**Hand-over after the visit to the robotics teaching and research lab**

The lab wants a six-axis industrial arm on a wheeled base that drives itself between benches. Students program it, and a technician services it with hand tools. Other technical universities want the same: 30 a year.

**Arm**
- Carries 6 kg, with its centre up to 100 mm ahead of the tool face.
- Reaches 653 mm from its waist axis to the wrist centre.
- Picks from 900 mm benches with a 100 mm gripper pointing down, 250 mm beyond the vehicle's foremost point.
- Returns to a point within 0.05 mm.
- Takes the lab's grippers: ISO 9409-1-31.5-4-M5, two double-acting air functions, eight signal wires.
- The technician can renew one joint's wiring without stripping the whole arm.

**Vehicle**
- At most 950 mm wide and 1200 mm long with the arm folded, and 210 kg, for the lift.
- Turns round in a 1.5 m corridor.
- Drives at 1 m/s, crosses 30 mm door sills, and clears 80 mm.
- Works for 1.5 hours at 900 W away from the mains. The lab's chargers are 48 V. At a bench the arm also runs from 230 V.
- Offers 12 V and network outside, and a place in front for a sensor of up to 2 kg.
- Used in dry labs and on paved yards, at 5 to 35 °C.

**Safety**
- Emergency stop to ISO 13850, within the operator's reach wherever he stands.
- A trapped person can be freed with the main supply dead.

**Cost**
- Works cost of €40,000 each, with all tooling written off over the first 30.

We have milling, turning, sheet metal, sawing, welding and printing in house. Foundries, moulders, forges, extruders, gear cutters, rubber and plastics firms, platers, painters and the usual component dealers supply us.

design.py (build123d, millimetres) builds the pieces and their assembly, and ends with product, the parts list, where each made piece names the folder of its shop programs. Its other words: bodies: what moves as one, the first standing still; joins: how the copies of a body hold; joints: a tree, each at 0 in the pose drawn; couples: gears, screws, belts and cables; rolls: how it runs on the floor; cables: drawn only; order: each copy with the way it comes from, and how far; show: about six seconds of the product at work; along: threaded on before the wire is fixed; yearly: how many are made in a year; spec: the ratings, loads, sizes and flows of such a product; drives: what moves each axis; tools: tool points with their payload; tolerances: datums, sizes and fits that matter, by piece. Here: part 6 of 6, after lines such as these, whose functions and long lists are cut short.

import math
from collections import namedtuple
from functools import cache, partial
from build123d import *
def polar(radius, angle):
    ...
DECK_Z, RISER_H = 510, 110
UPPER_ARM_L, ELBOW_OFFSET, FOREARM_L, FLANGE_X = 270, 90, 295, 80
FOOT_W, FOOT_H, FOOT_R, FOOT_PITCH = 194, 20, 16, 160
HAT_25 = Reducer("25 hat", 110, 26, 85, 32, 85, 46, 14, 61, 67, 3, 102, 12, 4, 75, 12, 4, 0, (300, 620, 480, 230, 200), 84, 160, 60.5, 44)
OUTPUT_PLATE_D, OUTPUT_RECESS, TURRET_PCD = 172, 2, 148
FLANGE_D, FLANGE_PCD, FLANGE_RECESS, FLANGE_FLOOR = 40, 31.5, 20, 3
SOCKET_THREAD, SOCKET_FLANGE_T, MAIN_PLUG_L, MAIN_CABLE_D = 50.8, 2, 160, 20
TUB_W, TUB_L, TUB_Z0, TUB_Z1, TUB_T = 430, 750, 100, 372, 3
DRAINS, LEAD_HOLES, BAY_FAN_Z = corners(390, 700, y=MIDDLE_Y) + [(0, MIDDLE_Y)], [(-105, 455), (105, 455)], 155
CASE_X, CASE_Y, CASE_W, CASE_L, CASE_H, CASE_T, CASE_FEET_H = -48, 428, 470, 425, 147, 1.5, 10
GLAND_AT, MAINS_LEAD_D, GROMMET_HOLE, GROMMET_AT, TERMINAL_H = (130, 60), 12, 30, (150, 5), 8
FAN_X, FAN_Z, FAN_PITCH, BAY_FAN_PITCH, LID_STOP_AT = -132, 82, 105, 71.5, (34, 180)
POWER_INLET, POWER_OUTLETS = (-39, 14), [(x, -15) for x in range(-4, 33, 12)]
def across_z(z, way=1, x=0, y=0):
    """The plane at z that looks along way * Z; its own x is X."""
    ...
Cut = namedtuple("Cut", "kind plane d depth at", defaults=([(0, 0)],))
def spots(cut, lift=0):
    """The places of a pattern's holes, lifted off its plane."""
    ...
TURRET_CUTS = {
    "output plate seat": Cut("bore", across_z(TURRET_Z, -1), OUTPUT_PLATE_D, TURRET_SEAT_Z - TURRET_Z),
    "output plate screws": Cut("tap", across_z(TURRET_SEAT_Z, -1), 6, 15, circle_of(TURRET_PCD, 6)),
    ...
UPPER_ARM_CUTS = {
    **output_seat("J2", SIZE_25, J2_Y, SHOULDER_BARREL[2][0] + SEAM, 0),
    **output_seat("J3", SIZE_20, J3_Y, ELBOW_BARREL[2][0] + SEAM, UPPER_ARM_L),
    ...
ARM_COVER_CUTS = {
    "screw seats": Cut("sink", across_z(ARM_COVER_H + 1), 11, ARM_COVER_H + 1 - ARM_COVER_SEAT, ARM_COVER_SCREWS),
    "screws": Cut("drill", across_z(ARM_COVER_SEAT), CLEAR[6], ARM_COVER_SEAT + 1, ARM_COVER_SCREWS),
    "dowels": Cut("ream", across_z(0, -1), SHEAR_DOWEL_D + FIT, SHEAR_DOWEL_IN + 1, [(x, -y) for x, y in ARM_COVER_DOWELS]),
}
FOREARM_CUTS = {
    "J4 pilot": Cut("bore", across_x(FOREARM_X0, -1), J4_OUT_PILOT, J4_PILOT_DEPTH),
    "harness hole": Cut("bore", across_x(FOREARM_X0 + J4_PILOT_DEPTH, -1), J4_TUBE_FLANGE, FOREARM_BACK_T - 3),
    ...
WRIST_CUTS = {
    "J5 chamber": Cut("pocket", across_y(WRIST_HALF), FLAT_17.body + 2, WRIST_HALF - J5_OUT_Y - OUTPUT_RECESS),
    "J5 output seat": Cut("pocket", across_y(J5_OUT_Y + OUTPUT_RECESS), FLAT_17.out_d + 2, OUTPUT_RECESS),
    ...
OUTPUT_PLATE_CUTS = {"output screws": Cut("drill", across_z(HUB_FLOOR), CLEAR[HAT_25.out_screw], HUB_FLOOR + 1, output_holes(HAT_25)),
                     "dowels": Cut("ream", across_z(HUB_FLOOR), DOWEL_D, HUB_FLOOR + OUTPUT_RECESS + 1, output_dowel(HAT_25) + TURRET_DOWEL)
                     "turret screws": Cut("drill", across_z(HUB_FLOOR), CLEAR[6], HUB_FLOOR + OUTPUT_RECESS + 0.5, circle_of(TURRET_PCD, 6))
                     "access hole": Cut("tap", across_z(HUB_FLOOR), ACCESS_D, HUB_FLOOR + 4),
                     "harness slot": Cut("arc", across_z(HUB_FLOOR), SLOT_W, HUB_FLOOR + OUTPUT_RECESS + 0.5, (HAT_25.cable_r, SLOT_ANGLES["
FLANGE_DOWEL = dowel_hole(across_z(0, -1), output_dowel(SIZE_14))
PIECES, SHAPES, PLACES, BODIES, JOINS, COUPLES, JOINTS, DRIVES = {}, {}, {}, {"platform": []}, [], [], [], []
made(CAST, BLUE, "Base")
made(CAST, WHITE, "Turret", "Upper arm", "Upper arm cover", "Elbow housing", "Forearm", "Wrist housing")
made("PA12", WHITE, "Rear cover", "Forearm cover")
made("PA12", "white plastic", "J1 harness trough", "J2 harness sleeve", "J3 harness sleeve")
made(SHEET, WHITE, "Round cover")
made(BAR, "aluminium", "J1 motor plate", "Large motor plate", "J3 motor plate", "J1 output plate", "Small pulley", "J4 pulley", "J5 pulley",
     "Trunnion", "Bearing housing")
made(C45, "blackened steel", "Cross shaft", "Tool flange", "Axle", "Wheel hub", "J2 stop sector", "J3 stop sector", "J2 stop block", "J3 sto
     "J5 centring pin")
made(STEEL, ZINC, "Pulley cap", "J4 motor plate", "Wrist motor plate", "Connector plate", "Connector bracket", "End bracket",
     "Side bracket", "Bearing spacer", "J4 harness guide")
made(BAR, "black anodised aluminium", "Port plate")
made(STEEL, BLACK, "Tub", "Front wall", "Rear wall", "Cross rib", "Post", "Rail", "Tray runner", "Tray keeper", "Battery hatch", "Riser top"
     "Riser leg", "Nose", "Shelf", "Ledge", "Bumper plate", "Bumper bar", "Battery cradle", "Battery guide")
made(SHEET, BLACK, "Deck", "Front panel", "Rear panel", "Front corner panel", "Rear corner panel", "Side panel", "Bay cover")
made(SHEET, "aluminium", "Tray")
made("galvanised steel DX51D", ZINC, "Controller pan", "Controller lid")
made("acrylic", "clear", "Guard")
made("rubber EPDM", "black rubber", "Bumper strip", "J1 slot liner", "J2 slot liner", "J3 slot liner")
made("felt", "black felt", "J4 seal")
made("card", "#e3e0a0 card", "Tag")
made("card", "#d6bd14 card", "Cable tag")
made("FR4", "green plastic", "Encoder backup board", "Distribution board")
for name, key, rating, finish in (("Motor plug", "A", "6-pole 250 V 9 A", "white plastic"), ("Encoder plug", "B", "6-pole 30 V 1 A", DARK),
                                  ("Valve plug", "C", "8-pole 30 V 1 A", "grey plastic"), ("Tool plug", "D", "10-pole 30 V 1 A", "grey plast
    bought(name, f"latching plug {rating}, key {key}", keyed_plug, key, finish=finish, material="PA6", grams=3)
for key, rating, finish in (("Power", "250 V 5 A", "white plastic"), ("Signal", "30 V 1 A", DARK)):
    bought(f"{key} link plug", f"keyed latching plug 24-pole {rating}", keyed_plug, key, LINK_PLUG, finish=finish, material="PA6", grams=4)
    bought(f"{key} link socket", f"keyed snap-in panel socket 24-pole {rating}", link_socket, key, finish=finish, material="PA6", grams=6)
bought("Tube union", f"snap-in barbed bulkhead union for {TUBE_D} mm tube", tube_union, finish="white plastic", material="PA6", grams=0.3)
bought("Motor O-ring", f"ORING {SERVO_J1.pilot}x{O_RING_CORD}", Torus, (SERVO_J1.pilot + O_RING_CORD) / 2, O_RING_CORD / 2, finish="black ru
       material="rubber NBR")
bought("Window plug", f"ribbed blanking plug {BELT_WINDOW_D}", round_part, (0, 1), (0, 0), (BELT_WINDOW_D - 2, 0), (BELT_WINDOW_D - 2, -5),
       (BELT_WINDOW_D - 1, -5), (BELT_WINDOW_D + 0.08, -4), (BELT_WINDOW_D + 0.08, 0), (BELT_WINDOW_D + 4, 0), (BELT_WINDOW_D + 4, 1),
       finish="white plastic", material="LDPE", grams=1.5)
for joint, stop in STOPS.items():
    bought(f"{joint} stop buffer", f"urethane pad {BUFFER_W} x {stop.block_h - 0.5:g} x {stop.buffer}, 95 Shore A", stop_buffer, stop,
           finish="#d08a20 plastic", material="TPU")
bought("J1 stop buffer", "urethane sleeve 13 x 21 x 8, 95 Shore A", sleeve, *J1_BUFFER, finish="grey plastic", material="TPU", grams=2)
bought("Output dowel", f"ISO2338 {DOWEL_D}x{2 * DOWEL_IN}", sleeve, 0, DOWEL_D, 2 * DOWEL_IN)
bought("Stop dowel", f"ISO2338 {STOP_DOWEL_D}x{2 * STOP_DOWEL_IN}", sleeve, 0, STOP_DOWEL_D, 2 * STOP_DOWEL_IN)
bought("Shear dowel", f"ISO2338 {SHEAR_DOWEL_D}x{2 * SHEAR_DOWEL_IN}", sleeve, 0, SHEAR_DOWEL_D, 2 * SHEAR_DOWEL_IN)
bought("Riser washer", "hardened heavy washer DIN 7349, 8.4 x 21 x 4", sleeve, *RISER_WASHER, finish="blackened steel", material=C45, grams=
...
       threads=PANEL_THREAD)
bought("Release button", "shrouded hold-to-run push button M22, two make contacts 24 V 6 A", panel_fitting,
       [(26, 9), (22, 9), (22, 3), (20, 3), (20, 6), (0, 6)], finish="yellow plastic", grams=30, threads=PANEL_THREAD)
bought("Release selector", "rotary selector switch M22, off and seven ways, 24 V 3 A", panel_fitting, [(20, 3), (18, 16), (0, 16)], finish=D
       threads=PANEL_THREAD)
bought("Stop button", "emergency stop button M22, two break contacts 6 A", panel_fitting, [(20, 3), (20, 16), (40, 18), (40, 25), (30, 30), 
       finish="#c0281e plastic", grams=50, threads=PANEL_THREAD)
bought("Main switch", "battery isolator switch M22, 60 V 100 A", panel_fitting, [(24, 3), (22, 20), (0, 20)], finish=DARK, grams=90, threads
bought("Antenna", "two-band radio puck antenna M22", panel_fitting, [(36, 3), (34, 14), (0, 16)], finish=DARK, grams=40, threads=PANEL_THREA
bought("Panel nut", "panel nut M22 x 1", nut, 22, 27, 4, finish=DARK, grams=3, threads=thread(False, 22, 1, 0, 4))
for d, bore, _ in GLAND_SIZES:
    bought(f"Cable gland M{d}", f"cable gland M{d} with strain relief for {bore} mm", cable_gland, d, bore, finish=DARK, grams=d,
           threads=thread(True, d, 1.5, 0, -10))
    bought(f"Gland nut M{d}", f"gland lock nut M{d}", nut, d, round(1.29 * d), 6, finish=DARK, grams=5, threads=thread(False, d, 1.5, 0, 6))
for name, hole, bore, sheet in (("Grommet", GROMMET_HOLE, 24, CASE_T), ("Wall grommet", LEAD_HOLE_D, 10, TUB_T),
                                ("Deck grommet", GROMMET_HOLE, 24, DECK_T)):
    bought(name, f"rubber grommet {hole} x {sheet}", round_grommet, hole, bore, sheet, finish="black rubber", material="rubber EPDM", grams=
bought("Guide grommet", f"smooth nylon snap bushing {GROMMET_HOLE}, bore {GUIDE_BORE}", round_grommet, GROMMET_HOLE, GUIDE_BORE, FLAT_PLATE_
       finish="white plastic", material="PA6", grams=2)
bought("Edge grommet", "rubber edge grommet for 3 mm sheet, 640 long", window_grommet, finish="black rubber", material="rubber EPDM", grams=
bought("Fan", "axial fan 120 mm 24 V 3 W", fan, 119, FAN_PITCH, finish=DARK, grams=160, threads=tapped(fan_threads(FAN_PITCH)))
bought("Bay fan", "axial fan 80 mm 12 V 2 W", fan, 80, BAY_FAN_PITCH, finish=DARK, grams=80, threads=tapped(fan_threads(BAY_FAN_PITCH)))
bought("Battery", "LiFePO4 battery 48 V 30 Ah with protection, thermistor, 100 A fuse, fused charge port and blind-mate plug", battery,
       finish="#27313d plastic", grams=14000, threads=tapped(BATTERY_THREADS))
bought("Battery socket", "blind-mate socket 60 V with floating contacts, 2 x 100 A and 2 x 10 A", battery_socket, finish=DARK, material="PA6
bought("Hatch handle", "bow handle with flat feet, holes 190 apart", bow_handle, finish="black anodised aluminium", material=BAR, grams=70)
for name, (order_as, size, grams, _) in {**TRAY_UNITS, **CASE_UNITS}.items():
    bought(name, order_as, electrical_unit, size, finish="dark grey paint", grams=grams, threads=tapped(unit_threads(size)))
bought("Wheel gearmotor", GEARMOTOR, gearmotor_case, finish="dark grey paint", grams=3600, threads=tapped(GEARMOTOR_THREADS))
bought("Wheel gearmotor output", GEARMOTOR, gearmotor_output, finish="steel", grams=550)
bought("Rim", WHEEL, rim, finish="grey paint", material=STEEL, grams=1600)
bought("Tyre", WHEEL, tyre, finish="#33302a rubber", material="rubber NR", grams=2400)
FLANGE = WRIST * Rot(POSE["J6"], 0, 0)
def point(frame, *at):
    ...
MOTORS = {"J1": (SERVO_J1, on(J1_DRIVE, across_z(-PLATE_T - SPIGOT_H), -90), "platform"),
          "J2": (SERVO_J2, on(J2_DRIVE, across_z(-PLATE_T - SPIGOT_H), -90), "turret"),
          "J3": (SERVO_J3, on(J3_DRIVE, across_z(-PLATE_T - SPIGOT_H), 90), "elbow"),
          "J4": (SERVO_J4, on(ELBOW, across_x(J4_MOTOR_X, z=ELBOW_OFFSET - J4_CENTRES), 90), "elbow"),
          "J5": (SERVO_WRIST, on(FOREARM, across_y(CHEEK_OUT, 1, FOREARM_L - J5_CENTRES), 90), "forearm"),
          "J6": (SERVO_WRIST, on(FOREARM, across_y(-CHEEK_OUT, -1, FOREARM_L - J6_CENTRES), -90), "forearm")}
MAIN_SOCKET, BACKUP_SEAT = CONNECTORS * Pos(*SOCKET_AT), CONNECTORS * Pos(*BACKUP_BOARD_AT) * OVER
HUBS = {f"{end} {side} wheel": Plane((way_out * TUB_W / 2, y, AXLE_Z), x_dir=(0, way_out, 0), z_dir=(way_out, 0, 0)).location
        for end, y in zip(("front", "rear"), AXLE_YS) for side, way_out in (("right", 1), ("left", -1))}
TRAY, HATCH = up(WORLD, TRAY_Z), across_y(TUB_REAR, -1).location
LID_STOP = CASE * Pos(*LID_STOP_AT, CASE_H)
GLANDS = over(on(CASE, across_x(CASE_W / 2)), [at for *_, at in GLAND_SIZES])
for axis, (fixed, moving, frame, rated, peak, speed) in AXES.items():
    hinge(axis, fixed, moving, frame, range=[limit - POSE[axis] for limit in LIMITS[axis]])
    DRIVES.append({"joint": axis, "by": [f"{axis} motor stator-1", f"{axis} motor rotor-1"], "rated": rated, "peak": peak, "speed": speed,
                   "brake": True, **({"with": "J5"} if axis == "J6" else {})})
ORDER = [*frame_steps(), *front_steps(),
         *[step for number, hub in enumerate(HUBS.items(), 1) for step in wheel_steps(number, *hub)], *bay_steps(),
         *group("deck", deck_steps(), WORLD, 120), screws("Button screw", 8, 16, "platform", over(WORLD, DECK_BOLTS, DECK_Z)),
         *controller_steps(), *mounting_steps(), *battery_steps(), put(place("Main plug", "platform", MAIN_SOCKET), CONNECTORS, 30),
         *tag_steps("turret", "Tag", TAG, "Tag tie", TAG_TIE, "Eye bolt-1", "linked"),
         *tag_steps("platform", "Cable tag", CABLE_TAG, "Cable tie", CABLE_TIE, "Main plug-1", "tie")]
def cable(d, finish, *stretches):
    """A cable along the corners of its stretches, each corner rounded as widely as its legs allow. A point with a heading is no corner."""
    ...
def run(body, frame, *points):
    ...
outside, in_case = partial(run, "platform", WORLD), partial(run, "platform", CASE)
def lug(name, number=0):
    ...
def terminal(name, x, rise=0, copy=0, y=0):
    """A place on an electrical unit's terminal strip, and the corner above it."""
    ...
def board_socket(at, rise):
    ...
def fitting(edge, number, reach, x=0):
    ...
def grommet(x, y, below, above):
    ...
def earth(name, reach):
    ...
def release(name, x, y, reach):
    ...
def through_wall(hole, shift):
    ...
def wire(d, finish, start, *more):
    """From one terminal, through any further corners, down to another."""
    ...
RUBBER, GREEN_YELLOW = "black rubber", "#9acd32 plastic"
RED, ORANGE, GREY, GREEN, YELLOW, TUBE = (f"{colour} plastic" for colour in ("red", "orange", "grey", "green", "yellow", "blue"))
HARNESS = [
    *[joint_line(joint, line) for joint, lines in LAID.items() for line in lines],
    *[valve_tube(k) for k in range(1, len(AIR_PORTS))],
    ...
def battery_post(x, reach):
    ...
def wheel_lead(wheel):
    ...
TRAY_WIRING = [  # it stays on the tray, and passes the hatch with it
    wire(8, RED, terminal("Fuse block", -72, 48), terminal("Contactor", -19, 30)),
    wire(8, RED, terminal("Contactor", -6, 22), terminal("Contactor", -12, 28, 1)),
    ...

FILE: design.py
PLATFORM_WIRING = [
    wire(8, RED, battery_post(16, 25), outside((146, 307, 283), (251, 355, 400), (43, 537, 419)), fitting(4, 1, 9, 5)),
    wire(8, RED, fitting(4, 1, 30, -5), outside((50, 560, 434), (-35, 200, 440)), terminal("Fuse block", -2, 90)),
    wire(8, RUBBER, battery_post(-16, 18), outside((-176, 261, 273), (-123, 160, 363)), terminal("Fuse block", -50, 42)),
    wire(6, RUBBER, battery_post(0, 70), outside((-195, 275, 240), (-195, 330, 410), (-45, 540, 434)), fitting(4, 2, 30)),
    *[wheel_lead(wheel) for wheel in HUBS],
    wire(4, RED, board_socket(POWER_OUTLETS[2], 150), through_wall(0, -2), outside((-208, -145, 457)), fitting(7, 0, 20)),
    wire(4, RED, board_socket(POWER_OUTLETS[3], 140), through_wall(1, -2), outside((190, -199, 493)), fitting(1, 0, 20)),
    wire(4, GREY, terminal("Computer", -60, 100), through_wall(0, 2), outside((-200, -198, 429), (-231, -61, 471)), fitting(7, 1, 17)),
    wire(4, GREY, terminal("Computer", 20, 120), through_wall(1, 2), outside((195, -156, 462), (234, -69, 472)), fitting(1, 1, 18)),
    wire(3, GREY, terminal("Computer", -45, 81), fitting(4, 3, 30, 4)),
    wire(3, GREY, terminal("Stop receiver", 15, 140), outside((-110, 540, 434)), fitting(4, 3, 30, -4)),
    wire(5, YELLOW, terminal("Safety relay", 44, 50), outside((125, 600, 434)), fitting(4, 0, 35)),
    wire(4, YELLOW, terminal("Safety relay", 38, 60), outside((90, 560, 434)), fitting(4, 4, 30)),
    wire(5, YELLOW, terminal("Safety relay", 31, 57), grommet(8, 2, 47, 132), run("platform", LID_STOP, (0, 0, -22), (0, 0, -41))),
    wire(4, YELLOW, terminal("Safety relay", 24, 62), grommet(5, -6, 45, 60), terminal("Motion computer", 66, 15)),
    wire(4, YELLOW, terminal("Safety relay", 17, 74), grommet(-8, 2, 21, 70), terminal("Controller supply", 45, 14)),
    wire(4, GREY, terminal("Computer", 0, 105), grommet(-4, -6, 62, 90), terminal("Motion computer", 55, 33)),
    wire(8, RUBBER, terminal("Inverter", 70, 21), outside((102, 339, 432)), grommet(0, 5, 78, 152), terminal("Controller supply", 60, 26)),
    wire(4, RED, terminal("Fuse block", 20, 104), grommet(0.5, -9, 38, 129), terminal("Standby converter", 18, 93)),
    wire(4, RUBBER, terminal("Fuse block", 27, 100), grommet(0, -2, 51, 134), terminal("Standby converter", 10, 93)),
    wire(3, RED, terminal("Wheel driver", 16, 110, 1), grommet(9, -3, 30, 110), release("selector", 6, 0, 25)),
    cable(4, RED, terminal("Converter", 36, 80), outside((185, 220, 400), (185, 530, 240), (60, 540, 155)),
          run("platform", HATCH, (0, BAY_FAN_Z, TUB_T + 25))),
]
EARTH_WIRES = [
    wire(3, RUBBER, lug("connector plate"), outside((160, -60, 625)), lug("riser")),
    wire(3.5, GREEN_YELLOW, terminal("Controller supply", 35, 45, y=4), terminal("Terminal block", -17, 20, y=4)),
    wire(3.5, GREEN_YELLOW, terminal("Inverter", 105, 18), outside((150, 380, 414), (190, 489, 380)), earth("rib", 60)),
    wire(3.5, GREEN_YELLOW, terminal("Controller supply", 70, 14, y=-4), in_case((-10, -110, 100)), earth("pan", 32)),
    wire(3.5, GREEN_YELLOW, terminal("Controller supply", -76, 40), in_case((-212, 60, 125), (-200, 200, 110)), earth("lid", 70)),
]
AMPLIFIERS = range(len(MOTORS))
CONTROLLER_WIRING = [
    wire(5, RED, terminal("Controller supply", -60, 30), terminal("Servo amplifier", -13, 25, y=-4)),
    wire(3, GREEN, terminal("Motion computer", 20, 44), terminal("Servo amplifier", 13, 16, 5, -4)),
    *[wire(d, finish, terminal("Servo amplifier", 13, 17, k, y), terminal("Servo amplifier", -13, 17, k + 1, y))
      for k in AMPLIFIERS[:-1] for d, finish, y in ((5, RED, -4), (3, GREEN, 4))],
    *[wire(4, ORANGE, terminal("Servo amplifier", 0, 50 - 7 * k, k), terminal("Terminal block", 12 - 6 * k, 65 - 7 * k, y=6 - 2.4 * k)) for k in AMPLIFIERS],
    wire(4, GREEN, terminal("Motion computer", 25, 80), terminal("Terminal block", 17, 48, y=-5)),
    wire(4, RED, terminal("Controller supply", 78, 20), terminal("Standby converter", -28, 55)),
    wire(4, RED, terminal("Standby converter", -18, 70), terminal("Servo amplifier", -13, 17, y=4)),
    wire(3, RED, terminal("Standby converter", -8, 35), terminal("Motion computer", -60, 18)),
    wire(3, RED, terminal("Standby converter", 0, 45), terminal("IO module", -10, 40)),
    wire(3, RED, terminal("Standby converter", 25, 62), terminal("Release battery", 16, 24)),
    wire(3, GREEN, terminal("Motion computer", 45, 29), terminal("IO module", -20, 40)),
    wire(6, GREY, terminal("IO module", 22, 89), terminal("Terminal block", 16, 52, y=3)),
    wire(3, RED, terminal("Release battery", 28, 62), release("button", -5, 0, 51)),
    wire(3, RED, release("button", 5, 0, 15), release("selector", -6, 0, 15)),
    wire(5, RED, release("selector", 0, 5, 47), terminal("Terminal block", -10, 26, y=3)),
    wire(3, RUBBER, terminal("Terminal block", 8, 32, y=-5), terminal("Release battery", -15, 30)),
    wire(3, RUBBER, terminal("Standby converter", 31, 50, y=-4), terminal("Release battery", -28, 12)),
    cable(3, RED, terminal("Controller supply", -22, 15), in_case((FAN_X, -165, 101), (FAN_X, 25 + CASE_T - CASE_L / 2, FAN_Z + 8))),
]
# The arm's cable; its spare length lies coiled in the riser.
COIL = [(*polar(124, 90 + 45 * k), DECK_Z + 69 - 2.65 * k) for k in range(23)]
ARM_CABLE = cable(MAIN_CABLE_D, RUBBER, run("platform", MAIN_SOCKET, (0, 0, MAIN_PLUG_L), (0, 0, MAIN_PLUG_L + 65)),
                  outside((358, 150, 590), *COIL, (118, 170, 526), (275, 220, 522), (285, CASE_Y + GLAND_AT[0], 575)),
                  run("platform", GLANDS[0], (0, 0, 24), (0, 0, -35)))
# The controller's mains lead has a moulded plug, CEE 7/7, and is parked in a loop over the front panel.
LEAD_END, PLUG_BACK, PLUG_FACE = [(x, -165, 548) for x in (62, 38, 6)]
MAINS_LEAD = [
    cable(MAINS_LEAD_D, RUBBER, terminal("Controller supply", 20, 42), run("platform", GLANDS[1], (0, 58, -190), (0, 0, -70), (0, 0, -12), (0, 0, 26), (0, 0, 72)),
          outside((240, 190, 560), (-135, 160, 540), (-141, -95, 524), (-70, -165, 517), (70, -165, 517), (141, -95, 524), (141, 60, 540),
                  (60, 145, 550), (-60, 145, 560), (-110, 75, 596), (-70, -60, 600), (-112, -135, 580), (-130, -230, 520), (-95, -315, 498),
                  (-20, -358, 490), (60, -332, 498), (122, -240, 525), (118, -165, 548), LEAD_END)),
    cable(20, RUBBER, outside(LEAD_END, PLUG_BACK)), cable(37, RUBBER, outside(PLUG_BACK, PLUG_FACE)),
    *[cable(4.8, GREY, outside((PLUG_FACE[0], y, PLUG_FACE[2]), (PLUG_FACE[0] - 19, y, PLUG_FACE[2]))) for y in (-174.5, -155.5)]]  # its pins

# Rails
#   48 V 100 A: battery, its socket, main switch, fuse block and two contactors in series; from there the inverter (60 A fuse, 16 mm2)
#   and two wheel drivers (30 A and 6 mm2 each). The rear socket goes straight to the battery's fused charge port.
#   12 V 8 A: converter (5 A fuse), ahead of the contactors; the distribution board fuses it for computer, safety relay and panel sockets.
#   230 V 9 A: inverter, or the mains lead, to the controller supply, whose change-over switch leaves the unused lead dead; that gives
#   the amplifiers 325 V 7 A, and 24 V 5 A to the fan and to the standby converter's second input. Its braking chopper takes what the
#   motors feed back, from 380 V on; it lies behind the stop contactor, so that it also works in a stop.
#   24 V 5 A: standby converter (5 A fuse, 2.5 mm2), ahead of the contactors, so that it stays on in a stop: motion computer, I/O module,
#   the amplifiers' logic and brake outputs, and the release battery's charger.
#   24 V 5 A, 1.5 Ah: release battery, which needs neither main switch nor main battery.
#   12 V 1 A: motion computer to the encoders. 3.6 V 0.24 mA: the backup board's cell, on the same bus, for over a year; a fresh cell is
#   plugged into the board's second socket while it is changed.
#   Earth: inverter to tray and frame; controller supply to pan, lid and terminal block; from there through the arm's cable to the
#   base, and by a 1.5 mm2 core of its own from stud to stud through the other four links. The connector plate is bonded to the riser.
# Loads
#   J1 to J6 motors and their brakes: amplifiers 1 to 6, terminal block, arm cable, then an orange lead each.
#   Their encoders: the green bus, read by the motion computer.
#   Valves and tool socket: the I/O module, which the motion computer commands; its grey trunk of 17 cores, terminal block, arm cable,
#   then three grey leads: valves (7 cores), tool A and tool B (5 each, with 24 V).
#   Wheel motors with their encoders and brakes: one hybrid lead each from the twin drivers, which the computer commands. The drivers
#   brake with 40 N m a wheel at most, so that the rear wheels stay down.
#   Stop buttons on the rear skirt and the controller's lid, and the radio stop that the operator carries: two channels each to the
#   safety relay. It drops both contactors, the controller supply's contactor (also on mains), the wheel drivers' torque and the motion
#   computer's stop input; all brakes then close. Only the reset button restarts it, and only if the mirror contacts have closed.
#   Brake release without drive power: release battery, hold-to-run button, selector, then one axis's brake (0.3 A) through its diode
#   terminal and back by the brakes' common, or all four wheels' (2 A) through the drivers' release inputs. The arm is supported before
#   J2 or J3 is released; left unsupported, it sinks slowly, since the amplifiers' relays short the motors' windings.
#   Fan: controller supply. Bay fan: converter.
CABLES = [*HARNESS, *TRAY_WIRING, *PLATFORM_WIRING, *EARTH_WIRES, *CONTROLLER_WIRING, ARM_CABLE, *MAINS_LEAD]


# ================================================================ tolerances
# The zone, as a diameter, for dowel holes and the pilots that go in with them; it is wider on the large castings.
PIN_ZONE, WIDE_PIN_ZONE = 0.02, 0.035


def close_positions(zone, *cuts):
    return {"features": [{"at": list(at.position), "d": cut.d, "position": zone} for cut in cuts for at in spots(cut, -cut.depth / 2)]}


TOLERANCES = {
    "J1 output plate": close_positions(PIN_ZONE, Cut("bore", across_z(0), HAT_25.out_d, OUTPUT_RECESS), OUTPUT_PLATE_CUTS["dowels"]),
    "Turret": close_positions(WIDE_PIN_ZONE, TURRET_CUTS["output plate seat"], TURRET_CUTS["output plate dowel"]),
    "Upper arm": close_positions(WIDE_PIN_ZONE, *[UPPER_ARM_CUTS[name] for name in ("J2 pilot", "J2 dowel", "J3 pilot", "J3 dowel", "cover dowels")]),
    "Upper arm cover": close_positions(WIDE_PIN_ZONE, ARM_COVER_CUTS["dowels"]),
    "Forearm": close_positions(PIN_ZONE, FOREARM_CUTS["J4 pilot"], FOREARM_CUTS["J4 dowel"]),
    "Wrist housing": close_positions(PIN_ZONE, WRIST_CUTS["centring pin"], WRIST_CUTS["J5 dowel"]),
    "Tool flange": close_positions(PIN_ZONE, FLANGE_DOWEL),
}

def copies(name):
    shape = SHAPES[name]()
    return [at * shape for at in PLACES[name]]


if __name__ == "__main__":
    assembly = Compound(children=[
        *copies("Base"),  # Base
        *copies("Turret"),  # Turret
        *copies("Upper arm"),  # Upper arm
        *copies("Upper arm cover"),  # Upper arm cover
        *copies("Elbow housing"),  # Elbow housing
        *copies("Forearm"),  # Forearm
        *copies("Wrist housing"),  # Wrist housing
        *copies("Rear cover"),  # Rear cover
        *copies("Forearm cover"),  # Forearm cover
        *copies("J1 harness trough"),  # J1 harness trough
        *copies("J2 harness sleeve"),  # J2 harness sleeve
        *copies("J3 harness sleeve"),  # J3 harness sleeve
        *copies("Round cover"),  # Round cover
        *copies("J1 motor plate"),  # J1 motor plate
        *copies("Large motor plate"),  # Large motor plate
        *copies("J3 motor plate"),  # J3 motor plate
        *copies("J1 output plate"),  # J1 output plate
        *copies("Small pulley"),  # Small pulley
        *copies("J4 pulley"),  # J4 pulley
        *copies("J5 pulley"),  # J5 pulley
        *copies("J4 guard tube"),  # J4 guard tube
        *copies("Trunnion"),  # Trunnion
        *copies("Bearing housing"),  # Bearing housing
        *copies("Cross shaft"),  # Cross shaft
        *copies("Tool flange"),  # Tool flange
        *copies("Axle"),  # Axle
        *copies("Wheel hub"),  # Wheel hub
        *copies("J2 stop sector"),  # J2 stop sector
        *copies("J3 stop sector"),  # J3 stop sector
        *copies("J2 stop block"),  # J2 stop block
        *copies("J3 stop block"),  # J3 stop block
        *copies("J5 centring pin"),  # J5 centring pin
        *copies("Pulley cap"),  # Pulley cap
        *copies("J4 motor plate"),  # J4 motor plate
        *copies("Wrist motor plate"),  # Wrist motor plate
        *copies("Connector plate"),  # Connector plate
        *copies("Connector bracket"),  # Connector bracket
        *copies("End bracket"),  # End bracket
        *copies("Side bracket"),  # Side bracket
        *copies("Bearing spacer"),  # Bearing spacer
        *copies("J4 harness guide"),  # J4 harness guide
        *copies("Port plate"),  # Port plate
        *copies("Tub"),  # Tub
        *copies("Front wall"),  # Front wall
        *copies("Rear wall"),  # Rear wall
        *copies("Cross rib"),  # Cross rib
        *copies("Post"),  # Post
        *copies("Rail"),  # Rail
        *copies("Tray runner"),  # Tray runner
        *copies("Tray keeper"),  # Tray keeper
        *copies("Battery hatch"),  # Battery hatch
        *copies("Riser top"),  # Riser top
        *copies("Riser leg"),  # Riser leg
        *copies("Nose"),  # Nose
        *copies("Shelf"),  # Shelf
        *copies("Ledge"),  # Ledge
        *copies("Bumper plate"),  # Bumper plate
        *copies("Bumper bar"),  # Bumper bar
        *copies("Battery cradle"),  # Battery cradle
        *copies("Battery guide"),  # Battery guide
        *copies("Deck"),  # Deck
        *copies("Front panel"),  # Front panel
        *copies("Rear panel"),  # Rear panel
        *copies("Front corner panel"),  # Front corner panel
        *copies("Rear corner panel"),  # Rear corner panel
        *copies("Side panel"),  # Side panel
        *copies("Bay cover"),  # Bay cover
        *copies("Tray"),  # Tray
        *copies("Controller pan"),  # Controller pan
        *copies("Controller lid"),  # Controller lid
        *copies("Guard"),  # Guard
        *copies("Bumper strip"),  # Bumper strip
        *copies("J1 slot liner"),  # J1 slot liner
        *copies("J2 slot liner"),  # J2 slot liner
        *copies("J3 slot liner"),  # J3 slot liner
        *copies("J4 seal"),  # J4 seal
        *copies("Tag"),  # Tag
        *copies("Cable tag"),  # Cable tag
        *copies("Encoder backup board"),  # Encoder backup board
        *copies("Distribution board"),  # Distribution board
        *copies("Motor plug"),  # Motor plug
        *copies("Encoder plug"),  # Encoder plug
        *copies("Valve plug"),  # Valve plug
        *copies("Tool plug"),  # Tool plug
        *copies("Power link plug"),  # Power link plug
        *copies("Power link socket"),  # Power link socket
        *copies("Signal link plug"),  # Signal link plug
        *copies("Signal link socket"),  # Signal link socket
        *copies("Tube union"),  # Tube union
        *copies("Motor O-ring"),  # Motor O-ring
        *copies("Window plug"),  # Window plug
        *copies("J2 stop buffer"),  # J2 stop buffer
        *copies("J3 stop buffer"),  # J3 stop buffer
        *copies("J1 stop buffer"),  # J1 stop buffer
        *copies("Output dowel"),  # Output dowel
        *copies("Stop dowel"),  # Stop dowel
        *copies("Shear dowel"),  # Shear dowel
        *copies("Riser washer"),  # Riser washer
        *copies("Foot dowel"),  # Foot dowel
        *copies("Foot washer"),  # Foot washer
        *copies("Foot nut"),  # Foot nut
        *copies("Bumper nut"),  # Bumper nut
        *copies("Earth nut"),  # Earth nut
        *copies("Earth lug"),  # Earth lug
        *copies("Axle washer"),  # Axle washer
        *copies("Shim"),  # Shim
        *copies("Shaft spacer"),  # Shaft spacer
        *copies("Clinch nut M4"),  # Clinch nut M4
        *copies("Clinch nut M5"),  # Clinch nut M5
        *copies("Standoff"),  # Standoff
        *copies("Case foot"),  # Case foot
        *copies("Pulley key"),  # Pulley key
        *copies("Gearbox key"),  # Gearbox key
        *copies("Hub key"),  # Hub key
        *copies("Shaft bearing inner ring"),  # Shaft bearing inner ring
        *copies("Shaft bearing outer ring"),  # Shaft bearing outer ring
        *copies("Axle bearing inner ring"),  # Axle bearing inner ring
        *copies("Axle bearing outer ring"),  # Axle bearing outer ring
        *copies("Trunnion bearing inner ring"),  # Trunnion bearing inner ring
        *copies("Trunnion bearing outer ring"),  # Trunnion bearing outer ring
        *copies("Mitre gear"),  # Mitre gear
        *copies("J4 belt"),  # J4 belt
        *copies("J5 belt"),  # J5 belt
        *copies("J6 belt"),  # J6 belt
        *copies("Valve block"),  # Valve block
        *copies("Main socket"),  # Main socket
        *copies("Main plug"),  # Main plug
        *copies("Signal socket"),  # Signal socket
        *copies("Socket cap"),  # Socket cap
        *copies("Hose barb"),  # Hose barb
        *copies("Small hose barb"),  # Small hose barb
        *copies("Air inlet"),  # Air inlet
        *copies("Eye bolt"),  # Eye bolt
        *copies("Tag tie"),  # Tag tie
        *copies("Cable tie"),  # Cable tie
        *copies("Panel socket"),  # Panel socket
        *copies("Data socket"),  # Data socket
        *copies("Charge socket"),  # Charge socket
        *copies("Reset button"),  # Reset button
        *copies("Release button"),  # Release button
        *copies("Release selector"),  # Release selector
        *copies("Stop button"),  # Stop button
        *copies("Main switch"),  # Main switch
        *copies("Antenna"),  # Antenna
        *copies("Panel nut"),  # Panel nut
        *copies("Cable gland M32"),  # Cable gland M32
        *copies("Gland nut M32"),  # Gland nut M32
        *copies("Cable gland M20"),  # Cable gland M20
        *copies("Gland nut M20"),  # Gland nut M20
        *copies("Grommet"),  # Grommet
        *copies("Wall grommet"),  # Wall grommet
        *copies("Deck grommet"),  # Deck grommet
        *copies("Guide grommet"),  # Guide grommet
        *copies("Edge grommet"),  # Edge grommet
        *copies("Fan"),  # Fan
        *copies("Bay fan"),  # Bay fan
        *copies("Battery"),  # Battery
        *copies("Battery socket"),  # Battery socket
        *copies("Hatch handle"),  # Hatch handle
        *copies("Inverter"),  # Inverter
        *copies("Computer"),  # Computer
        *copies("Converter"),  # Converter
        *copies("Contactor"),  # Contactor
        *copies("Fuse block"),  # Fuse block
        *copies("Safety relay"),  # Safety relay
        *copies("Stop receiver"),  # Stop receiver
        *copies("Wheel driver"),  # Wheel driver
        *copies("Servo amplifier"),  # Servo amplifier
        *copies("Terminal block"),  # Terminal block
        *copies("Controller supply"),  # Controller supply
        *copies("Motion computer"),  # Motion computer
        *copies("IO module"),  # IO module
        *copies("Standby converter"),  # Standby converter
        *copies("Release battery"),  # Release battery
        *copies("Wheel gearmotor"),  # Wheel gearmotor
        *copies("Wheel gearmotor output"),  # Wheel gearmotor output
        *copies("Rim"),  # Rim
        *copies("Tyre"),  # Tyre
        *copies("Button screw M4x10"),  # Button screw M4x10
        *copies("Button screw M5x12"),  # Button screw M5x12
        *copies("Hexagon bolt M8x20"),  # Hexagon bolt M8x20
        *copies("Button screw M5x10"),  # Button screw M5x10
        *copies("Button screw M4x6"),  # Button screw M4x6
        *copies("Thread lock cap screw M8x20"),  # Thread lock cap screw M8x20
        *copies("Thread lock hexagon bolt M8x25"),  # Thread lock hexagon bolt M8x25
        *copies("Thread lock hexagon bolt M8x16"),  # Thread lock hexagon bolt M8x16
        *copies("Button screw M3x8"),  # Button screw M3x8
        *copies("Button screw M4x8"),  # Button screw M4x8
        *copies("Cap screw M5x12"),  # Cap screw M5x12
        *copies("Thread lock cap screw M4x5"),  # Thread lock cap screw M4x5
        *copies("Button screw M8x16"),  # Button screw M8x16
        *copies("Cap screw M6x20"),  # Cap screw M6x20
        *copies("Thread lock cap screw M8x16"),  # Thread lock cap screw M8x16
        *copies("J1 motor stator"),  # J1 motor stator
        *copies("J1 motor rotor"),  # J1 motor rotor
        *copies("J1 motor encoder"),  # J1 motor encoder
        *copies("J1 motor brake"),  # J1 motor brake
        *copies("J1 motor oil seal"),  # J1 motor oil seal
        *copies("Cap screw M4x16"),  # Cap screw M4x16
        *copies("J1 circular spline"),  # J1 circular spline
        *copies("J1 bearing outer ring"),  # J1 bearing outer ring
        *copies("J1 bearing inner ring"),  # J1 bearing inner ring
        *copies("J1 flexspline"),  # J1 flexspline
        *copies("J1 wave generator"),  # J1 wave generator
        *copies("Thread lock cap screw M5x12"),  # Thread lock cap screw M5x12
        *copies("Cap screw M4x80"),  # Cap screw M4x80
        *copies("Thread lock cap screw M4x20"),  # Thread lock cap screw M4x20
        *copies("Thread lock sealed screw plug M12x10"),  # Thread lock sealed screw plug M12x10
        *copies("Cap screw M6x25"),  # Cap screw M6x25
        *copies("J2 motor stator"),  # J2 motor stator
        *copies("J2 motor rotor"),  # J2 motor rotor
        *copies("J2 motor encoder"),  # J2 motor encoder
        *copies("J2 motor brake"),  # J2 motor brake
        *copies("J2 motor oil seal"),  # J2 motor oil seal
        *copies("J2 circular spline"),  # J2 circular spline
        *copies("J2 bearing outer ring"),  # J2 bearing outer ring
        *copies("J2 bearing inner ring"),  # J2 bearing inner ring
        *copies("J2 flexspline"),  # J2 flexspline
        *copies("J2 wave generator"),  # J2 wave generator
        *copies("Cap screw M5x65"),  # Cap screw M5x65
        *copies("Cap screw M5x90"),  # Cap screw M5x90
        *copies("Cap screw M5x60"),  # Cap screw M5x60
        *copies("Thread lock cap screw M5x20"),  # Thread lock cap screw M5x20
        *copies("J4 motor stator"),  # J4 motor stator
        *copies("J4 motor rotor"),  # J4 motor rotor
        *copies("J4 motor encoder"),  # J4 motor encoder
        *copies("J4 motor brake"),  # J4 motor brake
        *copies("Thread lock button screw M3x8"),  # Thread lock button screw M3x8
        *copies("Sealed screw plug M5x4"),  # Sealed screw plug M5x4
        *copies("J5 circular spline"),  # J5 circular spline
        *copies("J5 bearing outer ring"),  # J5 bearing outer ring
        *copies("J5 bearing inner ring"),  # J5 bearing inner ring
        *copies("J5 flexspline"),  # J5 flexspline
        *copies("J5 wave generator"),  # J5 wave generator
        *copies("J5 input bearing outer ring"),  # J5 input bearing outer ring
        *copies("J5 input bearing inner ring"),  # J5 input bearing inner ring
        *copies("Cap screw M3x10"),  # Cap screw M3x10
        *copies("Thread lock cap screw M4x12"),  # Thread lock cap screw M4x12
        *copies("Thread lock set screw M3x5"),  # Thread lock set screw M3x5
        *copies("Cap screw M3x16"),  # Cap screw M3x16
        *copies("J6 circular spline"),  # J6 circular spline
        *copies("J6 bearing outer ring"),  # J6 bearing outer ring
        *copies("J6 bearing inner ring"),  # J6 bearing inner ring
        *copies("J6 flexspline"),  # J6 flexspline
        *copies("J6 wave generator"),  # J6 wave generator
        *copies("Cap screw M3x20"),  # Cap screw M3x20
        *copies("Thread lock cap screw M3x8"),  # Thread lock cap screw M3x8
        *copies("Button screw M3x12"),  # Button screw M3x12
        *copies("J5 motor stator"),  # J5 motor stator
        *copies("J5 motor rotor"),  # J5 motor rotor
        *copies("J5 motor encoder"),  # J5 motor encoder
        *copies("J5 motor brake"),  # J5 motor brake
        *copies("J6 motor stator"),  # J6 motor stator
        *copies("J6 motor rotor"),  # J6 motor rotor
        *copies("J6 motor encoder"),  # J6 motor encoder
        *copies("J6 motor brake"),  # J6 motor brake
        *copies("J4 circular spline"),  # J4 circular spline
        *copies("J4 bearing outer ring"),  # J4 bearing outer ring
        *copies("J4 bearing inner ring"),  # J4 bearing inner ring
        *copies("J4 flexspline"),  # J4 flexspline
        *copies("J4 wave generator"),  # J4 wave generator
        *copies("Thread lock cap screw M3x25"),  # Thread lock cap screw M3x25
        *copies("Thread lock set screw M3x4"),  # Thread lock set screw M3x4
        *copies("Thread lock set screw M5x16"),  # Thread lock set screw M5x16
        *copies("Button screw M3x10"),  # Button screw M3x10
        *copies("J3 motor stator"),  # J3 motor stator
        *copies("J3 motor rotor"),  # J3 motor rotor
        *copies("J3 motor encoder"),  # J3 motor encoder
        *copies("J3 motor brake"),  # J3 motor brake
        *copies("J3 motor oil seal"),  # J3 motor oil seal
        *copies("J3 circular spline"),  # J3 circular spline
        *copies("J3 bearing outer ring"),  # J3 bearing outer ring
        *copies("J3 bearing inner ring"),  # J3 bearing inner ring
        *copies("J3 flexspline"),  # J3 flexspline
        *copies("J3 wave generator"),  # J3 wave generator
        *copies("Cap screw M5x80"),  # Cap screw M5x80
        *copies("Cap screw M5x75"),  # Cap screw M5x75
        *copies("Thread lock cap screw M6x20"),  # Thread lock cap screw M6x20
        *copies("Thread lock hexagon bolt M10x60"),  # Thread lock hexagon bolt M10x60
        *copies("Thread lock hexagon bolt M8x30"),  # Thread lock hexagon bolt M8x30
        *copies("Thread lock hexagon bolt M8x20"),  # Thread lock hexagon bolt M8x20
    ])

product = {
    "name": "Mobile manipulator: six-axis industrial robot arm on a four-wheel skid-steer platform",
    "yearly": 30,
    "pieces": PIECES,
    "bodies": BODIES,
    "joins": JOINS,
    "joints": JOINTS,
    "couples": COUPLES,
    "drives": DRIVES,
    "tools": [{"on": "Tool flange-1", "at": point(FLANGE, FLANGE_X, 0, 0), "payload_kg": 6}],
    "rolls": {"along": [0, -1, 0], "wheels": [[wheel, f"Tyre-{number}"] for number, wheel in enumerate(HUBS, 1)]},
    "tolerances": TOLERANCES,
    "cables": CABLES,
    "order": ORDER,
    "show": [{"move": {"roll": 300}, "seconds": 1.2},
             {"move": {"J1": -82, "J2": 75, "J3": -45, "J5": 40}, "seconds": 1.2},
             {"move": {"J2": 118, "J3": -62, "J5": 14, "J6": 90}, "seconds": 0.9},
             {"move": {"J2": 70, "J3": -55, "J5": 55}, "seconds": 0.8},
             {"move": {"J1": -180, "J2": 100, "J3": -85, "J4": 90, "J5": -70, "J6": -180}, "seconds": 1.4},
             {"move": {"J1": 0, "J2": 0, "J3": 0, "J4": 0, "J5": 0, "J6": 0}, "seconds": 1.5}],
    "spec": {"grams": 165000,  # the arm's 35 kg, and an estimate for platform, riser and controller
             "volts": 48, "watts": 900, "run_hours": 1.5,  # in hard use
             "mates": [["Tool flange-1", f"PCD {FLANGE_PCD}"], ["Base-1", f"holes {FOOT_PITCH}"]],
             "loads": [{"on": "Tool flange-1", "newtons": 60, "way": [0, 0, -1], "at": point(FLANGE, FLANGE_X, 0, 0)}]},
}
